**Hand-over after the visit to the hospital labs and their distributor**

They want boxed sterile 1250 µL pipette tips, 96 to a box with an attached lid, for hand-held pipettes. Volume is 300,000 boxes a year.

**Pipettes.** The cone is 6.8 mm across at its end, widens by 0.07 mm per mm and seats 9 mm deep. Multichannel pipettes have 8 or 12 cones, 9 mm apart. Users press up to 45 N on a single tip, or 33 N on each of 12, so 400 N along a row. No row may sink more than 1.5 mm, or the channels seal unevenly.

**Tips.** Each draws 1250 µL without wetting the cone, and reaches the bottom of wells 42 mm deep and 8.2 mm across. Marks at 200, 500 and 1000 µL. No filter.

**Box**
- Shut, at most 150 x 115 mm and 125 mm high, for their shelves. Full, at most 250 g.
- The lid opens at least 100 degrees and stays open. The open box stands on a level bench, even empty. With the box held, a 5 N knock on the open lid's edge must not take it off.
- One gloved thumb works the closure, with 10 N at most.
- Turned over shut, no tip leaves its place. Dust stays out, and users can count tips with the lid shut.
- Labs buy refills: all 96 tips change in one go, without tools.
- Blue marks this volume in their colour code.
- Lot data must stay with the box. The printed field is 58 x 26 mm.

**Environment.** We deliver irradiated in a bag. Labs wipe with 70% ethanol and autoclave at 121 °C for 15 minutes.

**Cost.** €1.80 for a filled box, tooling aside.

**Our side.** We are plastics moulders. The presses free for the box parts clamp 60 tonnes. Boxes are put together by hand, and we have no welding or gluing station.

# The design

The largest load here is a 12-channel pipette: 12 x 33 N is 400 N along one row, and that row can be anywhere on the grid. The rest is a light box that has to survive an autoclave.

**Material and layout**

121 °C rules out polystyrene. Polycarbonate would bear it, but the box without tips needs about 128 cm³ of plastic. That is 154 g of polycarbonate at roughly €4/kg, or €0.62, against 115 g of polypropylene at €1.60/kg, or €0.18. The difference is nearly a quarter of the €1.80, so everything is PP, with a medical grade for the tips.

A base and lid moulded as one open clamshell would save a part. Each half covers about 118 cm² in plan. At 0.35 t/cm² the pair needs 83 tonnes, and I have 60. Moulded apart, each needs about 41.

A rack with its hole plate moulded into an open-bottomed shell also saves a part, but it leaves the points open to the bench and lets nobody swap 96 tips at once. So there are three box mouldings: a closed base, a removable blue deck and a clear lid.

**How the tips hang**

The tip's bore may grow only to 6.2 mm at the shoulder, because the body is 7.6 mm and must pass a 7.9 mm hole on a 9 mm pitch. With that bore, 1250 µL stands about 77 mm above the point. The tip is 102.1 mm long and the cone ends 93.1 mm up, so some 15 mm of air protects the cone.

I could hang the tips by their mouths, with the deck near the top. That raises the loaded walls by about 24 mm. I estimate that the base buckles at about 650 N with panels 70.5 mm high. If they behave like struts, 94.5 mm gives 650 x (70.5/94.5)², about 360 N, which leaves no safe margin. So the tips hang from a shoulder 73.6 mm up, and 28.5 mm of collar stands above the deck.

The heights then add up: 2.7 mm to the top of the floor, 3.7 mm of air, 102.1 mm of tip, 2.8 mm of air and a 1.2 mm roof make 112.5 mm.

Eight ribs, 8.5 mm across, land on the square edge of a 7.9 mm hole. They bear on 8 x 1.2 x 0.3 = 2.9 mm², so 45 N gives 16 MPa. A solid collar of that size would be 1.15 mm thick at the shoulder, where the ribs leave a 0.7 mm wall.

The cone seals on two rings in the bore, at 5 and 7.5 mm depth. It stretches each by 0.03 mm, which is 0.4% or about 5.5 MPa of hoop stress. The bore around them is 0.1 mm wider, so the cone touches only there.

**Carrying a row of twelve**

The deck spans about 84 mm between the long walls. Between holes there is only 1.1 mm of plastic. With sleeves 6 mm deep and nothing more, each 18 mm of deck has two such lands, with a section modulus of 2 x 1.1 x 6²/6 = 13 mm³. Its share of a middle row is 400/6 = 67 N, and the moment is about 1,390 N·mm. That is 105 MPa, and PP yields near 30.

So six ribs, 20 mm deep, run across the deck between the tips. Rib and lands together have about 64 mm³, and the stress falls to 22 MPa. An 8-channel pipette presses 8 x 33 = 264 N along one column, mostly on the one cross rib beside it, so two lengthwise ribs spread that to the next ones. Alone, that rib would see about 3,170 N·mm, or 50 MPa, so their share has to be worked out before release, and the ribs made deeper if it is too small. As plain beams with a stiffness of 1,300 MPa, the ribs sag 0.8 mm. With the walls' give I estimate 1 mm.

The deck's runners stand on ledges in the base, formed by the tops of recessed wall panels. A row near the front puts about 350 N on one ledge. The panels are 1.5 mm thick against 1.2 mm at the corner posts. The runner lands about 1 mm outside the panel's middle, which pushes the wall outward, so a kerb on each long ledge catches the runner's inner face after 0.35 mm.

**Changing the tips**

Each end of the deck has an upright finger tab on a U-shaped spring, 1.1 mm thick. A barb under it reaches 0.6 mm into an eye in the base's lip. Squeezing both tabs frees the deck, and a loaded one snaps in. Screws would need a tool and more hand work.

**Lid and latch**

Steel hinge pins would add parts and labour, so two 3 mm pins are moulded on the base. Forks on the lid straddle them, and a springy hook narrows the 3.2 mm slot to 2.5 mm.

At 117 degrees the forks' backs lie on two stop bars, 7.5 mm along the forks from the pin. A 5 N knock at the edge, 92 mm out, puts about 61 N on the bars, but this presses the pins across the forks. Only the 5 N itself pulls along the slots, and I estimate 13 N to free each hook.

The latch is a flap moulded flat on the lid's rim and folded down over a catch. Its two films are 0.3 mm thick with 1.4 mm of full thinness, so a 90 degree fold strains them by 0.3 x 1.57/(2 x 1.4), or 17%. PP stands that. The flap's window snaps behind a bead that reaches 0.3 mm below its edge.

**Making and assembly**

At 300,000 a year, base, deck and lid are injection moulded. The base has 2.5 degrees of draft, recesses open downward and two short slides for the eyes. The deck's holes widen downward, so all its pins sit in one mould half. The lid's forks open along the pull.

The 28.8 million tips need a 64-cavity tool, which makes 450,000 shots a year. They are gated at the mouth's rim, away from the sealing rings. The label is die-cut self-adhesive film, so it needs no gluing station. Film is bought in; nothing else in the box is.

Order: press the deck into the base, stick the label on the lid, push the lid onto its pins, drop in the tips, shut and latch, bag, irradiate.

**Check against the brief**

- Pipette fit and pitch: pitch met, holes at 9 mm. The fit is not shown yet: both rings stretch by 0.03 mm as drawn, but a bore that much too wide loses it at 9 mm depth. The bore's tolerance has to be set and the seal tested at its wide end.
- 45 N on one tip: 16 MPa at the ribs; to be tested.
- 400 N on a row, 1.5 mm of sinking: 22 MPa and about 1 mm estimated; to be tested, and with 264 N on one column too, once the stress and sinking there are worked out.
- 1250 µL with a dry cone: met, about 15 mm of air.
- Wells: met; the tip is about 6 mm across at 42 mm, in a well of 8.2 mm.
- Marks: met, as three sloping steps 30.5, 48.1 and 69 mm above the point.
- Size shut: met, 130.1 x 101.3 x 112.6 mm over hinge, catch and label, within 150 x 115 x 125 mm.
- Mass: met, about 220 g of the 250 g allowed: 115 g of box and 96 tips of about 1.1 g.
- Lid: met, opens 117 degrees where 100 are asked, and leans past upright.
- Standing open and empty: met on the level. The 59 g base acts about 40 mm inside the rear feet, the 28 g lid about 50 mm outside. On a slope a little over 10 degrees it tips backwards.
- 5 N knock: to be tested.
- Thumb force: about 5 N estimated; to be tested.
- Turned over: met. Tips can rise about 3 mm in sleeves 6 mm deep.
- Dust: to be tested. The rim overlaps the lip by 1.5 mm with a 0.25 mm gap, which is no seal. At the two hinges the flange is notched, and only the lip guards the gap.
- Counting tips: missed from above for the 18 tips under the label, which show only through the lid's clear walls; met for the rest. Before release the label must move to the base's recessed front panel, which has room for it, but how it holds there has still to be worked out: adhesive grips PP poorly, on the lid too, so it may take a pocket or a label moulded in. The model still has it stuck on the lid.
- Blue code: met by the deck.
- Refills: met, without tools.
- Lot data: the field fits on a 64 x 32 mm label; its hold after an autoclave cycle is to be tested.
- Ethanol, 121 °C and irradiation: PP suits the first two; the grades, and the films above all, are to be tested after irradiation. The flap must be undone in the autoclave, or it creeps while held.
- Cost: not costed. PP throughout, moulded pins and latch, and snap assembly serve it. The box's resin takes €0.18 of the €1.80; tips, press time, label, bag, irradiation and hand work, above all dropping in 96 tips, must be costed before release.

One trade-off remains: the footprint does not fit microplate nests.

design.py (build123d, millimetres) builds the pieces and their assembly, and ends with product, the parts list, where each made piece names the folder of its shop programs.

FILE: design.py
"""Hinged rack of 96 pipette tips, 1250 µL: base, snap-in deck, lid with a film-hinged latch, label and tips."""
from math import asin, atan, cos, degrees, pi, radians, sin, tan

from build123d import *


WALL, PLAY = 1.2, 0.25
COLUMNS, ROWS, PITCH = 12, 8, 9  # pitch 9, for multichannel pipettes
TAKEN = 3

# Base
BOX_L, BOX_W, CORNER, BOX_DRAFT = 127.5, 88, 3, 2.5
FLANGE, FLANGE_Z, SEAT_Z, RIM_Z = 1.3, 77, 78.5, 80  # the lid lands on the flange, round the lip
FRONT = -BOX_W / 2 - FLANGE
LIP_R, LIP_LEAD = 0.5, 0.5  # they lead the lid's rim on and the deck in
FOOT, FLOOR_R = 1.2, 0.6
DIMPLE_D, DIMPLE_H = 2, 0.5  # the gate lies in a dimple under the floor
FOOT_X, FOOT_Y = 57.5, 37.5  # inner corner of the L-shaped feet
PANEL = 1.5  # the recessed walls, which carry the deck, and the floor
RECESS, RECESS_Z, RECESS_R, RECESS_L, RECESS_W = 2.5, 70.5, 5, 103, 65
LEDGE_Z = RECESS_Z + WALL  # inside, over the recesses
KERB_H, KERB_T = 2, (1.2, 0.8)  # on the long ledges, inside the deck's runners, so that the walls can't spread
RIB_XS, RIB_YS, RIB_Z = (-39, -19.5, 19.5, 39), (-9.5, 9.5), 45
RIB_FOOT, RIB_TOP = (1.4, 3.5), (0.7, 3)
KEEPER_W, KEEPER_Z = 20, 81.1  # the lip rises beside each of the deck's tabs
EYE_W, EYE_H = 7, 1.6  # an eye in it takes the tab's barb; the shut lid's rim covers it

# Hinge; the lid's forks are measured from the pin
HINGE_Y, HINGE_Z, OPEN = 47, FLANGE_Z, 117
HINGE_XS, PIN_D, PIN_L, CHEEK, CHEEK_H, CHEEK_RIM = (-36, 36), 3, 18, 2, 6.4, 0.4  # two pins between cheeks
FORK_T, FORK_GAP, FORK_DROP, FORK_OUT, FORK_H = 2, 3.2, 2.2, 4, 18  # two forks straddle each pin
BRIDGE_T, HOOK_W, HOOK_GAP, HOOK_Z = 1.2, 5, 2.5, 1.5  # a springy bridge between them hooks under the pin
STOP_D, STOP_ARM = 2.5, 7.5  # the open lid's forks lie on a bar between the cheeks
_, STOP_Y, STOP_Z = Vector(0, HINGE_Y, HINGE_Z) + Vector(0, FORK_OUT + STOP_D / 2, STOP_ARM).rotate(Axis.X, -OPEN)

# Deck, from its top face
DECK_Z, PLATE = RIM_Z, 1.5
DECK_L, DECK_W = BOX_L - 2 * (WALL + PLAY), BOX_W - 2 * (WALL + PLAY)
HOLE_D = 7.9  # tip hole 1000; the edge is square, as a seat for the tips' ribs
SLEEVE_D, SLEEVE_H, CORING_D = 9.6, 6, 3.2  # sleeves, grown together and cored between
SKIRT_H, RUNNER_H, RUNNER_L, RUNNER_W, RUNNER_LEAD = 4, DECK_Z - LEDGE_Z, 89, 48, 0.4  # the runners stand on the base's ledge
BEAM_XS, BEAM_YS, BEAM_H, BEAM_T = (-45, -27, -9, 9, 27, 45), (-18, 18), 20, (1.05, 0.7)  # ribs between the holes
BEAM_END, BEAM_SLOPE = 4.5, 14  # they pass over the kerb, and slope up to it
WEB = (1, 0.85)  # webs from the sleeves to the runners
TAB_X, TAB_W, TAB_H, TAB_T, TAB_CUT, TAB_R = 61.4, 27, 10.5, 1.3, 3, 2
SLOT, SLOT_W = 1.5, 29  # the slot's edge stops a squeezed tab
SLOT_X = TAB_X - TAB_T - SLOT
LOOP_H, LOOP_T, LOOP_R, BARB_W, BARB_H, BARB_LAND = 7.9, 1.1, 0.6, 6, 2.6, 0.3  # U spring and barb under each tab
BARB, BARB_RISE, SQUEEZE = 0.6, 0.5, 13  # the barb rises as it swings out of its eye
BARB_X, BARB_Z = BOX_L / 2 - WALL + BARB, SEAT_Z + EYE_H - BARB_RISE - DECK_Z

# Lid, from its rim
LID_H, LID_DRAFT, BAND_H, STEP_H, ROOF_R = 34, 1, 3.8, 2.8, 1.5
GUSSET_XS, GUSSET_YS, GUSSET_OUT, GUSSET_Z, GUSSET_T = (-48.5, -19.5, 19.5, 48.5), (-19.5, 19.5), 4.5, 4, (0.7, 1.25)
RING_X, RING_Y, RING_D, RING_W, RING_H, GATE_D = 52, 33, 4.4, 0.8, 0.5, 2.8
LABEL_L, LABEL_W, LABEL_T, LABEL_R, LABEL_AT = 64, 32, 0.1, 1.5, (-28.5, 24)

# Latch
FLAP_W, FLAP_L, FLAP_R, WINDOW_W, WINDOW_L = 24, 11, 2, 17, 5
FILM_T, FILM_L, FILM_Z, FILM_R, FOLD = 0.3, 2, 0.75, 0.3, 90  # film hinges
PIVOT_Y, PIVOT_Z = FRONT - FILM_L / 2, FILM_Z - 0.2  # the films bend in an arc, which takes the flap round this line
LUG_OUT, LUG_Z, LUG_H = 2.5, 1.4, 1.6
CATCH_W, CATCH_OUT, CATCH_H, CATCH_CORE = 4, 3, 2.7, 1.5
EDGE_Y, EDGE_Z = PIVOT_Y - WALL + PIVOT_Z, SEAT_Z + PIVOT_Z - WINDOW_L + FILM_L / 2  # outer edge of the folded flap's window
BEAD = 0.3  # under the catch; that edge snaps behind it

# Tip, from its point
TIP_L, COLLAR_H = 102.1, 28.5
SHOULDER_H = TIP_L - COLLAR_H
POINT_D, KNEE_H, KNEE_D, BODY_D, NECK_D, COLLAR_D, BAND_L = 1.3, 25, 5.2, 7.6, 8.2, 8.6, 4
ORIFICE_D, KNEE_BORE, BODY_BORE = 0.7, 4, 6.2
MOUTH_D, SOCKET_L, SOCKET_TAPER, CONE_DEPTH = 7.4, 13, 0.07, 9  # tip 1000 socket, for a hand pipette's cone
SEAL_DEPTHS, SEAL_W, RELIEF = (5, 7.5), 1, 0.1  # two sealing rings lie on that taper, and the bore round them is relieved
LEAD_D, LEAD_H = 7.8, 0.5
SOCKET = [(LEAD_H, RELIEF), *[point for at in SEAL_DEPTHS for point in ((at - SEAL_W / 2, RELIEF), (at, 0), (at + SEAL_W / 2, RELIEF))], (SOCKET_L, RELIEF)]
TIP_BORE = [(ORIFICE_D, 0), (KNEE_BORE, KNEE_H), (BODY_BORE, SHOULDER_H),
            *[(MOUTH_D - SOCKET_TAPER * depth + relief, TIP_L - depth) for depth, relief in SOCKET[::-1]], (LEAD_D, TIP_L)]
FINS, FIN_D, FIN_W = 8, 8.5, (1.2, 1.65)
MARKS_UL, MARK_STEP = (200, 500, 1000), 0.15  # graduation rings, as sloping steps in the diameter
STANDING, LYING, LYING_TURN = ((98, -1), (115, 5)), (86.5, -46), 42.5

HOLES = [((c - (COLUMNS - 1) / 2) * PITCH, (r - (ROWS - 1) / 2) * PITCH) for r in range(ROWS) for c in range(COLUMNS)]
RACKED = HOLES[:COLUMNS - TAKEN] + HOLES[COLUMNS:]
ENDS = (Rot(), Rot(Z=180))
CENTER, MIN, MAX = Align.CENTER, Align.MIN, Align.MAX


def lean(height, angle=1):
    return height * tan(radians(angle))


def outline(inset=0, mode=Mode.ADD):
    """The box's plan at its rim."""
    return RectangleRounded(BOX_L - 2 * inset, BOX_W - 2 * inset, CORNER - inset, mode=mode)


def tapered(inset, z0, z1, draft, radius):
    """The box's plan at z0, drawn in by the draft on its way to z1."""
    with BuildPart() as body:
        for z, back in ((z0, inset), (z1, inset + lean(abs(z1 - z0), draft))):
            with BuildSketch(Plane.XY.offset(z)):
                RectangleRounded(BOX_L - 2 * back, BOX_W - 2 * back, radius)
        loft(ruled=True)
    return body.part


def fin(root, end, root_size, end_size):
    """A tapering rib between two level rectangles."""
    with BuildPart() as rib:
        for at, size in ((root, root_size), (end, end_size)):
            with BuildSketch(Plane(origin=at)):
                Rectangle(*size)
        loft(ruled=True)
    return rib.part


def tub(wall=0, panel=0):
    """The base below its flange, or the room inside those walls: four corner posts with an arched recess between each two."""
    floor = FOOT + panel
    with BuildPart() as body:
        add(tapered(wall, FLANGE_Z, floor if wall else 0, BOX_DRAFT, CORNER - wall))
        Box(2 * (FOOT_X - panel), 2 * (FOOT_Y - panel), 3 * FLANGE_Z, mode=Mode.SUBTRACT)
        for plane, span in ((Plane.XZ, RECESS_L), (Plane.YZ, RECESS_W)):
            with BuildSketch(plane) as arch:
                Trapezoid(span + 2 * wall, RECESS_Z + wall, 89, align=(CENTER, MIN))
                fillet(arch.vertices().group_by(Axis.Y)[-1], RECESS_R + wall)
            extrude(amount=BOX_L, both=True, mode=Mode.SUBTRACT)
        add(tapered(RECESS + panel, FLANGE_Z, floor, BOX_DRAFT, 1))
        fillet(body.edges().group_by(Axis.Z)[0], FLOOR_R)
    return body.part


def make_base():
    with BuildPart() as base:
        add(tub())
        add(tub(WALL, PANEL), mode=Mode.SUBTRACT)
        with Locations((0, 0, FOOT)):
            Cone(DIMPLE_D / 2, 0.15, DIMPLE_H, align=(CENTER, CENTER, MIN), mode=Mode.SUBTRACT)

        # Lip, and the flange, which is notched for the hinges
        with BuildSketch(Plane.XY.offset(FLANGE_Z)):
            outline()
            outline(WALL, Mode.SUBTRACT)
        extrude(amount=RIM_Z - FLANGE_Z)
        top = base.faces().sort_by(Axis.Z)[-1]
        chamfer(top.inner_wires()[0].edges(), LIP_LEAD)
        fillet(base.faces().sort_by(Axis.Z)[-1].outer_wire().edges(), LIP_R)
        with BuildSketch(Plane.XY.offset(FLANGE_Z)):
            outline(-FLANGE)
            outline(0, Mode.SUBTRACT)
            with Locations([(x, BOX_W / 2) for x in HINGE_XS]):
                Rectangle(PIN_L + 2 * CHEEK, FLANGE, align=(CENTER, MIN), mode=Mode.SUBTRACT)
        extrude(amount=SEAT_Z - FLANGE_Z)

        # Ribs inside the walls
        for turn, places, half in ((0, RIB_XS, BOX_W / 2), (90, RIB_YS, BOX_L / 2)):
            low, high = [half - RECESS - PANEL - lean(FLANGE_Z - z, BOX_DRAFT) + 0.2 for z in (FOOT + WALL, RIB_Z)]
            for x in places:
                rib = fin((x, low - RIB_FOOT[1] / 2, FOOT + WALL), (x, high - RIB_TOP[1] / 2, RIB_Z), RIB_FOOT, RIB_TOP)
                with Locations(Rot(Z=turn), Rot(Z=turn + 180)):
                    add(rib)

        # Kerbs along the edges of the long ledges
        y = BOX_W / 2 - RECESS - PANEL - lean(FLANGE_Z - LEDGE_Z, BOX_DRAFT) + KERB_T[0] / 2
        kerb = fin((0, y, LEDGE_Z), (0, y, LEDGE_Z + KERB_H), (RUNNER_L, KERB_T[0]), (RUNNER_L - KERB_H, KERB_T[1]))
        with Locations(*ENDS):
            add(kerb)

        # Keepers for the deck's barbs, with a lead-in on top
        x, end = BOX_L / 2 - WALL, BOX_L / 2
        with BuildSketch(Plane.XZ):
            Polygon((x, SEAT_Z), (end, SEAT_Z), (end, KEEPER_Z - LIP_LEAD / 2), (end - LIP_LEAD / 2, KEEPER_Z),
                    (x + LIP_LEAD, KEEPER_Z), (x, KEEPER_Z - LIP_LEAD), align=None)
            mirror(about=Plane.YZ)
        extrude(amount=KEEPER_W / 2, both=True)
        with Locations((0, 0, SEAT_Z)):
            Box(BOX_L, EYE_W, EYE_H, align=(CENTER, CENTER, MIN), mode=Mode.SUBTRACT)

        # Catch for the latch, cored from above, with a ramp to the bead under its nose
        root, nose = WALL / 2 - BOX_W / 2, FRONT - CATCH_OUT
        with BuildSketch(Plane.YZ):
            Polygon((root, SEAT_Z), (nose + 0.5, SEAT_Z), (nose, SEAT_Z - 0.5), (nose, SEAT_Z - CATCH_H), (EDGE_Y - 0.65, EDGE_Z - BEAD + 0.1),
                    (EDGE_Y - 0.35, EDGE_Z - BEAD), (EDGE_Y + 0.05, EDGE_Z + 0.1), (root, EDGE_Z + 0.1), align=None)
        extrude(amount=CATCH_W / 2, both=True)
        with BuildSketch(Plane.XY.offset(SEAT_Z)), Locations((0, FRONT)):
            RectangleRounded(CATCH_CORE, CATCH_CORE, 0.4, align=(CENTER, MAX))
        extrude(amount=-CATCH_CORE, taper=2, mode=Mode.SUBTRACT)

        # Hinge pins and stop bars between cheeks
        bars = (((HINGE_Y, HINGE_Z), PIN_D), ((STOP_Y, STOP_Z), STOP_D))
        with BuildSketch(*[Plane.YZ.offset(x + side * (PIN_L + CHEEK) / 2) for x in HINGE_XS for side in (-1, 1)]):
            with Locations((-root, LEDGE_Z - WALL / 2)):
                Rectangle(0.1, CHEEK_H, align=(MAX, MIN))
            for at, d in bars:
                with Locations(at):
                    Circle(d / 2 + CHEEK_RIM)
            make_hull()
        extrude(amount=CHEEK / 2, both=True)
        for at, d in bars:
            with Locations([(x, *at) for x in HINGE_XS]):
                Cylinder(d / 2, PIN_L, rotation=(0, 90, 0))
    return base.part


def beam(span):
    """A deep rib under the deck, along y, between runners that far apart."""
    end, step, over = span / 2 - WALL / 2, span / 2 - BEAM_END, RUNNER_H - KERB_H - 0.2
    with BuildPart() as rib:
        add(fin((0, 0, -PLATE), (0, 0, -BEAM_H), *[(t, span) for t in BEAM_T]))
        with BuildSketch(Plane.YZ):
            Polygon((0, 0), (0, -BEAM_H), (step - BEAM_SLOPE, -BEAM_H), (step, -RUNNER_H), (step + 1, -over), (end, -over), (end, 0), align=None)
            mirror(about=Plane.YZ)
        extrude(amount=WALL, both=True, mode=Mode.INTERSECT)
    return rib.part


def tab_gap():
    """The relief inside a tab's U spring, as x, z."""
    with BuildSketch() as gap:
        with Locations((SLOT_X + SLOT / 2, LOOP_T - LOOP_H)):
            Trapezoid(SLOT, LOOP_H - LOOP_T, 89, rotation=180, align=(CENTER, MAX))
        fillet(gap.vertices().group_by(Axis.Y)[0], LOOP_R)
    return gap.sketch


def deck_tab():
    """A finger tab on its U spring, with the barb."""
    inner, outer = SLOT_X - LOOP_T, SLOT_X + SLOT + LOOP_T
    half, below, above = TAB_W / 2, lean(LOOP_H), lean(TAB_H, 0.6)
    with BuildPart() as tab:
        with BuildSketch(Plane.XZ) as side:
            Polygon((inner, 0), (inner + below, -LOOP_H), (outer - below, -LOOP_H), (outer, BARB_Z - BARB_H), (TAB_X, BARB_Z),
                    (TAB_X, 0), (TAB_X - above, TAB_H), (TAB_X - TAB_T + above, TAB_H), (TAB_X - TAB_T, 0), align=None)
            fillet(side.vertices().group_by(Axis.Y)[0], LOOP_T + LOOP_R)
            add(tab_gap(), mode=Mode.SUBTRACT)
        extrude(amount=half, both=True)
        with BuildSketch(Plane.YZ) as face:
            Polygon((0, -LOOP_H), (half - below, -LOOP_H), (half, BARB_Z), (half, 0), (half - above, TAB_H - TAB_CUT),
                    (half - TAB_CUT, TAB_H), (0, TAB_H), align=None)
            mirror(about=Plane.YZ)
            fillet(face.vertices().filter_by_position(Axis.Y, 1, TAB_H), TAB_R)
        extrude(amount=DECK_L, mode=Mode.INTERSECT)
        with BuildSketch(Plane.XZ):
            Polygon((outer, BARB_Z), (outer, BARB_Z - BARB_H), (BARB_X, BARB_Z - BARB_LAND), (BARB_X, BARB_Z), align=None)
        extrude(amount=BARB_W / 2, both=True)
    return tab.part


def make_deck():
    tab, across, along = deck_tab(), beam(DECK_W), beam(DECK_L)
    with BuildPart() as deck:
        with BuildSketch():
            outline(WALL + PLAY)
        extrude(amount=-RUNNER_H, taper=1.5)
        chamfer(deck.edges().group_by(Axis.Z)[0], RUNNER_LEAD)
        with BuildSketch(Plane.XY.offset(-PLATE)):
            RectangleRounded(DECK_L - 2 * WALL - 0.2, DECK_W - 2 * WALL - 0.2, 0.5)
        extrude(amount=PLATE - RUNNER_H, taper=-0.6, mode=Mode.SUBTRACT)

        # The skirt is short at the corners, and runs down to the ledge between them
        drop, length, width = RUNNER_H - SKIRT_H, DECK_L - RUNNER_L, DECK_W - RUNNER_W
        notch = fin((0, 0, -RUNNER_H), (0, 0, -SKIRT_H), (length, width), (length - 2 * drop, width - 2 * drop))
        with GridLocations(DECK_L, DECK_W, 2, 2):
            add(notch, mode=Mode.SUBTRACT)

        # Sleeves, and the ribs that take their load to the runners
        with BuildSketch(Plane.XY.offset(-PLATE)):
            RectangleRounded((COLUMNS - 1) * PITCH + SLEEVE_D, (ROWS - 1) * PITCH + SLEEVE_D, SLEEVE_D / 2)
        extrude(amount=PLATE - SLEEVE_H, taper=0.6)
        with GridLocations(PITCH, 0, COLUMNS - 2, 1):
            add(fin((0, 0, -PLATE), (0, 0, -SLEEVE_H), *[(t, DECK_W - WALL) for t in WEB]))
        with GridLocations(0, 5 * PITCH, 1, 2):
            add(fin((0, 0, -PLATE), (0, 0, -SLEEVE_H), *[(DECK_L - WALL, t) for t in WEB]))
        with Locations((0, 0, -PLATE)), GridLocations(PITCH, PITCH, COLUMNS + 1, ROWS + 1):
            Cone(CORING_D / 2 + lean(SLEEVE_H - PLATE, 0.6), CORING_D / 2, SLEEVE_H - PLATE, align=(CENTER, CENTER, MAX), mode=Mode.SUBTRACT)
        with Locations(HOLES):
            Cone(HOLE_D / 2 + lean(SLEEVE_H, 0.55), HOLE_D / 2, SLEEVE_H, align=(CENTER, CENTER, MAX), mode=Mode.SUBTRACT)
        with Locations([(x, 0) for x in BEAM_XS]):
            add(across)
        with Locations([Pos(0, y) * Rot(Z=90) for y in BEAM_YS]):
            add(along)

        # Finger tabs in their slots
        with Locations(*ENDS):
            with Locations((SLOT_X, 0, 0)):
                Box(DECK_L / 2 - SLOT_X, SLOT_W, RUNNER_H, align=(MIN, CENTER, MAX), mode=Mode.SUBTRACT)
            add(tab)
    return deck.part


def knuckle():
    """The lid's half of a hinge, about its pin. The forks' backs stop the open lid, and so press the pin across the forks, not out of them."""
    r, half, rim = HINGE_Y - BOX_W / 2 - PLAY, FORK_GAP / 2, SEAT_Z - HINGE_Z
    outer, inner, draft = PIN_L / 2 - PLAY, PIN_L / 2 - PLAY - FORK_T, lean(FORK_H - rim, 0.6)
    with BuildPart() as hinge:
        with BuildSketch(Plane.YZ) as fork:
            Polygon((-r, 0), (half, -FORK_DROP), (FORK_OUT, -FORK_DROP / 2), (FORK_OUT + lean(STOP_ARM - rim, 0.5), rim),
                    (FORK_OUT - lean(r, 0.5), STOP_ARM + r), (-r - 1, FORK_H), (-r - 1, rim), (-r, rim), align=None)
            fillet(fork.vertices().filter_by_position(Axis.Y, STOP_ARM, FORK_H - 1), r)
            Circle(r)
            Circle(half, mode=Mode.SUBTRACT)
            Rectangle(FORK_GAP, r, align=(CENTER, MAX), mode=Mode.SUBTRACT)
        extrude(amount=PIN_L, both=True)
        with BuildSketch(Plane.XZ.offset(-FORK_H)):
            Polygon((inner, -r), (outer, -r), (outer, rim), (outer - draft, FORK_H), (inner + draft, FORK_H), (inner, rim), align=None)
            mirror(about=Plane.YZ)
        extrude(amount=2 * FORK_H, mode=Mode.INTERSECT)

        # Bridge, and the hook in its middle, which has a ramp each way
        with BuildSketch(Plane.YZ):
            Polygon((half, -FORK_DROP), (half + BRIDGE_T, BRIDGE_T / 2 - FORK_DROP), (half + BRIDGE_T, rim), (half, rim), align=None)
        extrude(amount=inner, both=True)
        with BuildSketch(Plane.YZ):
            Polygon((half, -FORK_DROP), (half, FORK_DROP - 2 * HOOK_Z), (HOOK_GAP - half, -HOOK_Z), align=None)
        extrude(amount=HOOK_W / 2, both=True)
    return hinge.part


def make_lid():
    ceiling, hinge = LID_H - WALL, knuckle()
    with BuildPart() as lid:
        add(tapered(0, BAND_H, LID_H, LID_DRAFT, CORNER))
        fillet(lid.edges().group_by(Axis.Z)[-1], ROOF_R)

        # Hinge knuckles
        with Locations([(x, HINGE_Y, HINGE_Z - SEAT_Z) for x in HINGE_XS]):
            add(hinge)

        # Thick rim, stepped to go over the base's lip
        with BuildSketch():
            outline(-FLANGE)
        extrude(amount=LUG_Z)
        add(tapered(-FLANGE, LUG_Z, BAND_H, LID_DRAFT, CORNER + FLANGE))
        with BuildSketch():
            outline(-PLAY)
        extrude(amount=STEP_H, mode=Mode.SUBTRACT)
        room = tapered(WALL - 0.05, STEP_H, ceiling, LID_DRAFT, CORNER - WALL)
        add(room.fillet(0.5, room.edges().group_by(Axis.Z)[-1]), mode=Mode.SUBTRACT)

        # Gussets between walls and roof
        for turn, places, half in ((0, GUSSET_XS, BOX_W / 2), (90, GUSSET_YS, BOX_L / 2)):
            low, high = [half - WALL - lean(z - BAND_H, LID_DRAFT) + 0.3 for z in (GUSSET_Z, ceiling)]
            for x in places:
                gusset = fin((x, high - GUSSET_OUT / 2, ceiling), (x, low - 0.1, GUSSET_Z), (GUSSET_T[1], GUSSET_OUT), (GUSSET_T[0], 0.2))
                with Locations(Rot(Z=turn), Rot(Z=turn + 180)):
                    add(gusset)

        # Rings near the roof's corners and under the gate
        with BuildSketch(Plane.XY.offset(ceiling)):
            for places, d in ((GridLocations(2 * RING_X, 2 * RING_Y, 2, 2), RING_D), (Locations((0, 0)), GATE_D)):
                with places:
                    Circle(d / 2)
                    Circle(d / 2 - RING_W, mode=Mode.SUBTRACT)
        extrude(amount=-RING_H)

        # Latch flap, moulded flat on two film hinges, and the thumb lug in its window
        with BuildSketch() as flap:
            with Locations((0, FRONT)):
                Rectangle(FLAP_W, FLAP_L, align=(CENTER, MAX))
                fillet(flap.vertices().group_by(Axis.Y)[0], FLAP_R)
                Rectangle(WINDOW_W, WINDOW_L, align=(CENTER, MAX), mode=Mode.SUBTRACT)
        extrude(amount=WALL)
        with BuildSketch(Plane.YZ), Locations((PIVOT_Y, FILM_Z)), GridLocations(0, WALL + FILM_T, 1, 2):
            RectangleRounded(FILM_L, WALL, FILM_R)
        extrude(amount=FLAP_W / 2, both=True, mode=Mode.SUBTRACT)
        with Locations((0, FRONT - LUG_OUT, LUG_Z)):
            Box(CATCH_W, LUG_OUT + FLANGE / 2, LUG_H, align=(CENTER, MIN, MIN))
    return lid.part


def make_label():
    with BuildPart() as label:
        with BuildSketch():
            RectangleRounded(LABEL_L, LABEL_W, LABEL_R)
        extrude(amount=LABEL_T)
    return label.part


def level(microlitres):
    """How high that volume stands in a tip."""
    in_cone = pi / 12 * KNEE_H * (ORIFICE_D ** 2 + ORIFICE_D * KNEE_BORE + KNEE_BORE ** 2)
    taper = (BODY_BORE - KNEE_BORE) / (SHOULDER_H - KNEE_H)
    return KNEE_H + ((KNEE_BORE ** 3 + 12 / pi * taper * (microlitres - in_cone)) ** (1 / 3) - KNEE_BORE) / taper


def make_tip():
    taper, band = (BODY_D - KNEE_D - len(MARKS_UL) * MARK_STEP) / (SHOULDER_H - KNEE_H), TIP_L - BAND_L
    band_d = COLLAR_D - 2 * lean(BAND_L, 0.5)
    marks = [(KNEE_D + taper * (level(v) - KNEE_H) + (k + step) * MARK_STEP, level(v) + step * MARK_STEP) for k, v in enumerate(MARKS_UL) for step in (0, 1)]
    outside = [(POINT_D, 0), (KNEE_D, KNEE_H), *marks, (BODY_D, SHOULDER_H), (NECK_D, band), (band_d, band), (COLLAR_D, TIP_L)]
    with BuildPart() as rib:
        add(fin((BODY_D / 2 + 0.3, 0, SHOULDER_H), (NECK_D / 2 + 0.3, 0, band), *[(WALL, w) for w in FIN_W]))
        with Locations((0, 0, SHOULDER_H)):
            Cone(FIN_D / 2, band_d / 2, band - SHOULDER_H, align=(CENTER, CENTER, MIN), rotation=(0, 0, 180), mode=Mode.INTERSECT)
    with BuildPart() as tip:
        with BuildSketch(Plane.XZ):
            Polygon(*[(d / 2, z) for d, z in outside + TIP_BORE[::-1]], align=None)
        revolve(axis=Axis.Z)
        with PolarLocations(0, FINS, start_angle=180 / FINS):  # the ribs' ends rest on the deck
            add(rib.part)
    return tip.part


if __name__ == "__main__":
    tip = make_tip()
    lid_at = Pos(0, HINGE_Y, HINGE_Z) * Rot(X=-OPEN) * Pos(0, -HINGE_Y, SEAT_Z - HINGE_Z)
    rest = FIN_D / 2 * cos(pi / FINS - asin(FIN_W[0] / FIN_D))
    slope = atan((rest - KNEE_D / 2) / (SHOULDER_H - KNEE_H))
    lying_at = Pos(*LYING, KNEE_D / 2 * cos(slope) - KNEE_H * sin(slope)) * Rot(Z=LYING_TURN) * Rot(Y=90 - degrees(slope))
    assembly = Compound(children=[
        Location() * make_base(),  # Base-1
        Pos(0, 0, DECK_Z) * make_deck(),  # Deck-1
        lid_at * make_lid(),  # Lid-1
        lid_at * Pos(*LABEL_AT, LID_H) * make_label(),  # Label-1
        *[Pos(x, y, DECK_Z - SHOULDER_H) * tip for x, y in RACKED],  # Tip
        *[Pos(x, y, TIP_L) * Rot(X=180) * tip for x, y in STANDING],  # Tip
        lying_at * tip,  # Tip-96
    ])

    def on_lid(*point):
        return list((lid_at * Pos(point)).position)

    def tab_limb(name, side):
        root, xs = LOOP_T + LOOP_R - LOOP_H, sorted((side * (TAB_X - TAB_T - 0.2), side * (BARB_X + 0.2)))
        return {"name": name, "of": "Deck-1", "box": [[xs[0], -TAB_W / 2 - 0.2, root], [xs[1], TAB_W / 2 + 0.2, TAB_H + 1]],
                "at": [side * (SLOT_X + SLOT + LOOP_T / 2), 0, DECK_Z + root], "axis": [0, -side, 0], "range": [0, SQUEEZE]}

    tips = [f"Tip-{k + 1}" for k in range(len(HOLES))]
    racked, beside = tips[:-TAKEN], tips[-TAKEN:]
    picked, picked_at = racked[COLUMNS - TAKEN - 1], RACKED[COLUMNS - TAKEN - 1]
    others = [name for name in racked if name != picked]
    up, lift, roof_way = [0, 0, 1], 80, [0, sin(radians(OPEN)), cos(radians(OPEN))]
    lid_front, mouth = on_lid(0, 0.4 - BOX_W / 2, LID_H - 9), [*picked_at, DECK_Z + COLLAR_H]
    tab_grip, latch_pair = [TAB_X - 0.1, 0, DECK_Z + TAB_H - 2], ["Lid-1", "Base-1"]
    product = {
        "name": "Hinged rack of 96 pipette tips, 1250 µL",
        "yearly": 300000,
        "pieces": {
            "Base": {"folder": "base", "material": "PP", "finish": "frosted white translucent plastic"},
            "Deck": {"folder": "deck", "material": "PP", "finish": "#14249c plastic"},
            "Lid": {"folder": "lid", "material": "PP", "finish": "clear"},
            "Label": {"folder": "label", "material": "PP", "finish": "white plastic"},
            "Tip": {"folder": "tip", "material": "PP medical", "finish": "clear"},
        },
        "bodies": {"base": ["Base-1"], "lid": ["Lid-1", "Label-1"], "deck": ["Deck-1", *others], "tip": [picked]},
        "joins": [
            ["Lid-1", "Base-1", "snap"],  # the hooks snap under the pins and then turn freely round them
            ["Label-1", "Lid-1", "glue"],  # the label's own pressure-sensitive adhesive
            *[[name, "Deck-1", "rests"] for name in others],
        ],
        "joints": [
            # The lid swings freely; open, its weight keeps it on the stop bars, and shut, the latch holds it
            {"name": "lid", "type": "hinge", "on": "base", "moves": "lid", "at": [0, HINGE_Y, HINGE_Z], "axis": [1, 0, 0], "range": [0, OPEN], "holds_by": "hand"},
            # The barbs hold the deck down until both tabs are squeezed; lifted, it hangs in the hand
            {"name": "deck", "type": "slide", "on": "base", "moves": "deck", "at": [0, 0, DECK_Z], "axis": up, "range": [0, lift], "comes_out": True,
             "after": {"right tab": SQUEEZE, "left tab": SQUEEZE}, "holds_by": "hand"},
            # Every racked tip lifts out like this one
            {"name": "tip", "type": "slide", "on": "deck", "moves": "tip", "at": [*picked_at, DECK_Z], "axis": up, "range": [0, lift], "comes_out": True},
        ],
        "stops": [
            {"joint": "lid", "at": 0, "between": ["Lid-1", "Base-1"]},
            {"joint": "lid", "at": OPEN, "between": ["Lid-1", "Base-1"]},
            {"joint": "deck", "at": 0, "between": ["Deck-1", "Base-1"]},
            {"joint": "tip", "at": 0, "between": [picked, "Deck-1"]},
        ],
        "limbs": [
            # The films bend in an arc, and the flap folds at any angle of the lid but catches only when it is shut
            {"name": "latch", "of": "Lid-1", "box": [[-FLAP_W, FRONT - FLAP_L - 1, -0.1], [FLAP_W, PIVOT_Y, WALL + 0.1]],
             "at": on_lid(0, PIVOT_Y, PIVOT_Z), "axis": [1, 0, 0], "range": [0, FOLD], "after": {"lid": OPEN}, "holds_by": latch_pair},
            # Each U spring bends along its whole length, not at one root
            tab_limb("right tab", 1),
            tab_limb("left tab", -1),
        ],
        "beside": beside,
        "order": [
            {"put": ["Base-1"]},
            {"put": ["Deck-1"], "from": up, "travel": 25},
            {"group": "lid", "steps": [{"put": ["Lid-1"]}, {"put": ["Label-1"], "from": roof_way, "travel": 5}]},
            {"put": ["@lid"], "from": roof_way, "travel": 10},
            {"put": racked, "from": up, "travel": lift},
            {"put": beside, "from": up, "travel": 10},
        ],
        "show": [
            {"move": {"lid": OPEN}, "seconds": 1.2}, {"move": {"latch": FOLD}, "seconds": 0.6},
            {"move": {"latch": 0}, "seconds": 0.6}, {"move": {"lid": 0}, "seconds": 1.2},
            {"move": {"tip": lift}, "seconds": 1.4}, {"move": {"tip": 0}, "seconds": 1},
        ],
        "carries": [{"on": ["Deck-1"], "newtons": 400}],  # a pipette of 12 channels, pressed on with 33 N each
        "spec": {
            "mates": [["Tip-1", "tip 1000"], ["Deck-1", "tip hole 1000"], ["Deck-1", "pitch 9"]],
            "wetted": ["Tip-1"], "meets": ["water", "ethanol", "autoclave"], "range_c": [4, 121], "grams": 220,
            "loads": [{"on": picked, "newtons": 45, "way": [0, 0, -1], "at": mouth}],
            "acts": [
                {"act": "flip the latch up", "joint": "latch", "from": FOLD, "to": 0, "grip": "Lid-1", "at": on_lid(0, FRONT - FLAP_L, WALL / 4), "hold": "Base-1",
                 "by": [latch_pair], "curve": [[FOLD, 0], [86, 5], [84, 0.5], [66, 0.5], [60, -1], [55, -0.4], [0, 0]], "source": "worked"},
                {"act": "open the lid", "joint": "lid", "from": OPEN, "to": 0, "grip": "Lid-1", "at": lid_front, "hold": "Base-1",
                 "by": [], "curve": [[OPEN, 0.14], [52, 0], [0, -0.12]], "source": "worked"},
                # To mount, lift and eject a tip the hand grips the pipette, not the tip
                {"act": "tip on", "mate": "tip cone 1000", "from": 0, "to": CONE_DEPTH, "grip": picked, "at": mouth, "hold": "Base-1",
                 "by": ["the cone wedging in the sealing rings"], "curve": [[0, 0], [8.6, 0], [CONE_DEPTH, 18]], "source": "worked"},
                {"act": "lift", "joint": "tip", "from": 0, "to": lift, "grip": picked, "at": [*picked_at, DECK_Z + COLLAR_H - 3], "hold": "Base-1",
                 "by": [], "curve": [[0, 0.01], [lift, 0.01]], "source": "worked"},
                {"act": "tip eject", "mate": "tip cone 1000", "from": 0, "to": 4, "grip": picked, "at": mouth,
                 "by": ["friction of the cone in the sealing rings"], "curve": [[0, 0], [0.1, 13], [0.5, 0], [4, 0]], "source": "worked"},
                {"act": "close the lid", "joint": "lid", "from": 0, "to": OPEN, "grip": "Lid-1", "at": on_lid(0, -BOX_W / 4, LID_H), "hold": "Base-1",
                 "by": [], "curve": [[0, 0.15], [52, 0], [OPEN, -0.17]], "source": "worked"},
                {"act": "press the latch down", "joint": "latch", "from": 0, "to": FOLD, "grip": "Lid-1", "at": on_lid(0, FRONT - FLAP_L + 2, WALL), "hold": "Base-1",
                 "by": [latch_pair], "curve": [[0, 0], [55, 0.5], [65, 4], [67, 1.5], [84, 1.5], [88, -1], [FOLD, 0.5]], "source": "worked"},
                {"act": "squeeze a deck tab", "joint": "right tab", "from": 0, "to": SQUEEZE, "grip": "Deck-1", "at": tab_grip, "hold": "Base-1",
                 "by": ["Deck-1"], "curve": [[0, 0], [SQUEEZE, 6]], "source": "worked"},
                # The hand lifts by both tabs
                {"act": "lift the deck out", "joint": "deck", "from": 0, "to": lift, "grip": "right tab", "at": tab_grip, "hold": "Base-1",
                 "by": [], "curve": [[0, 1.3], [lift, 1.3]], "source": "worked"},
            ],
        },
    }
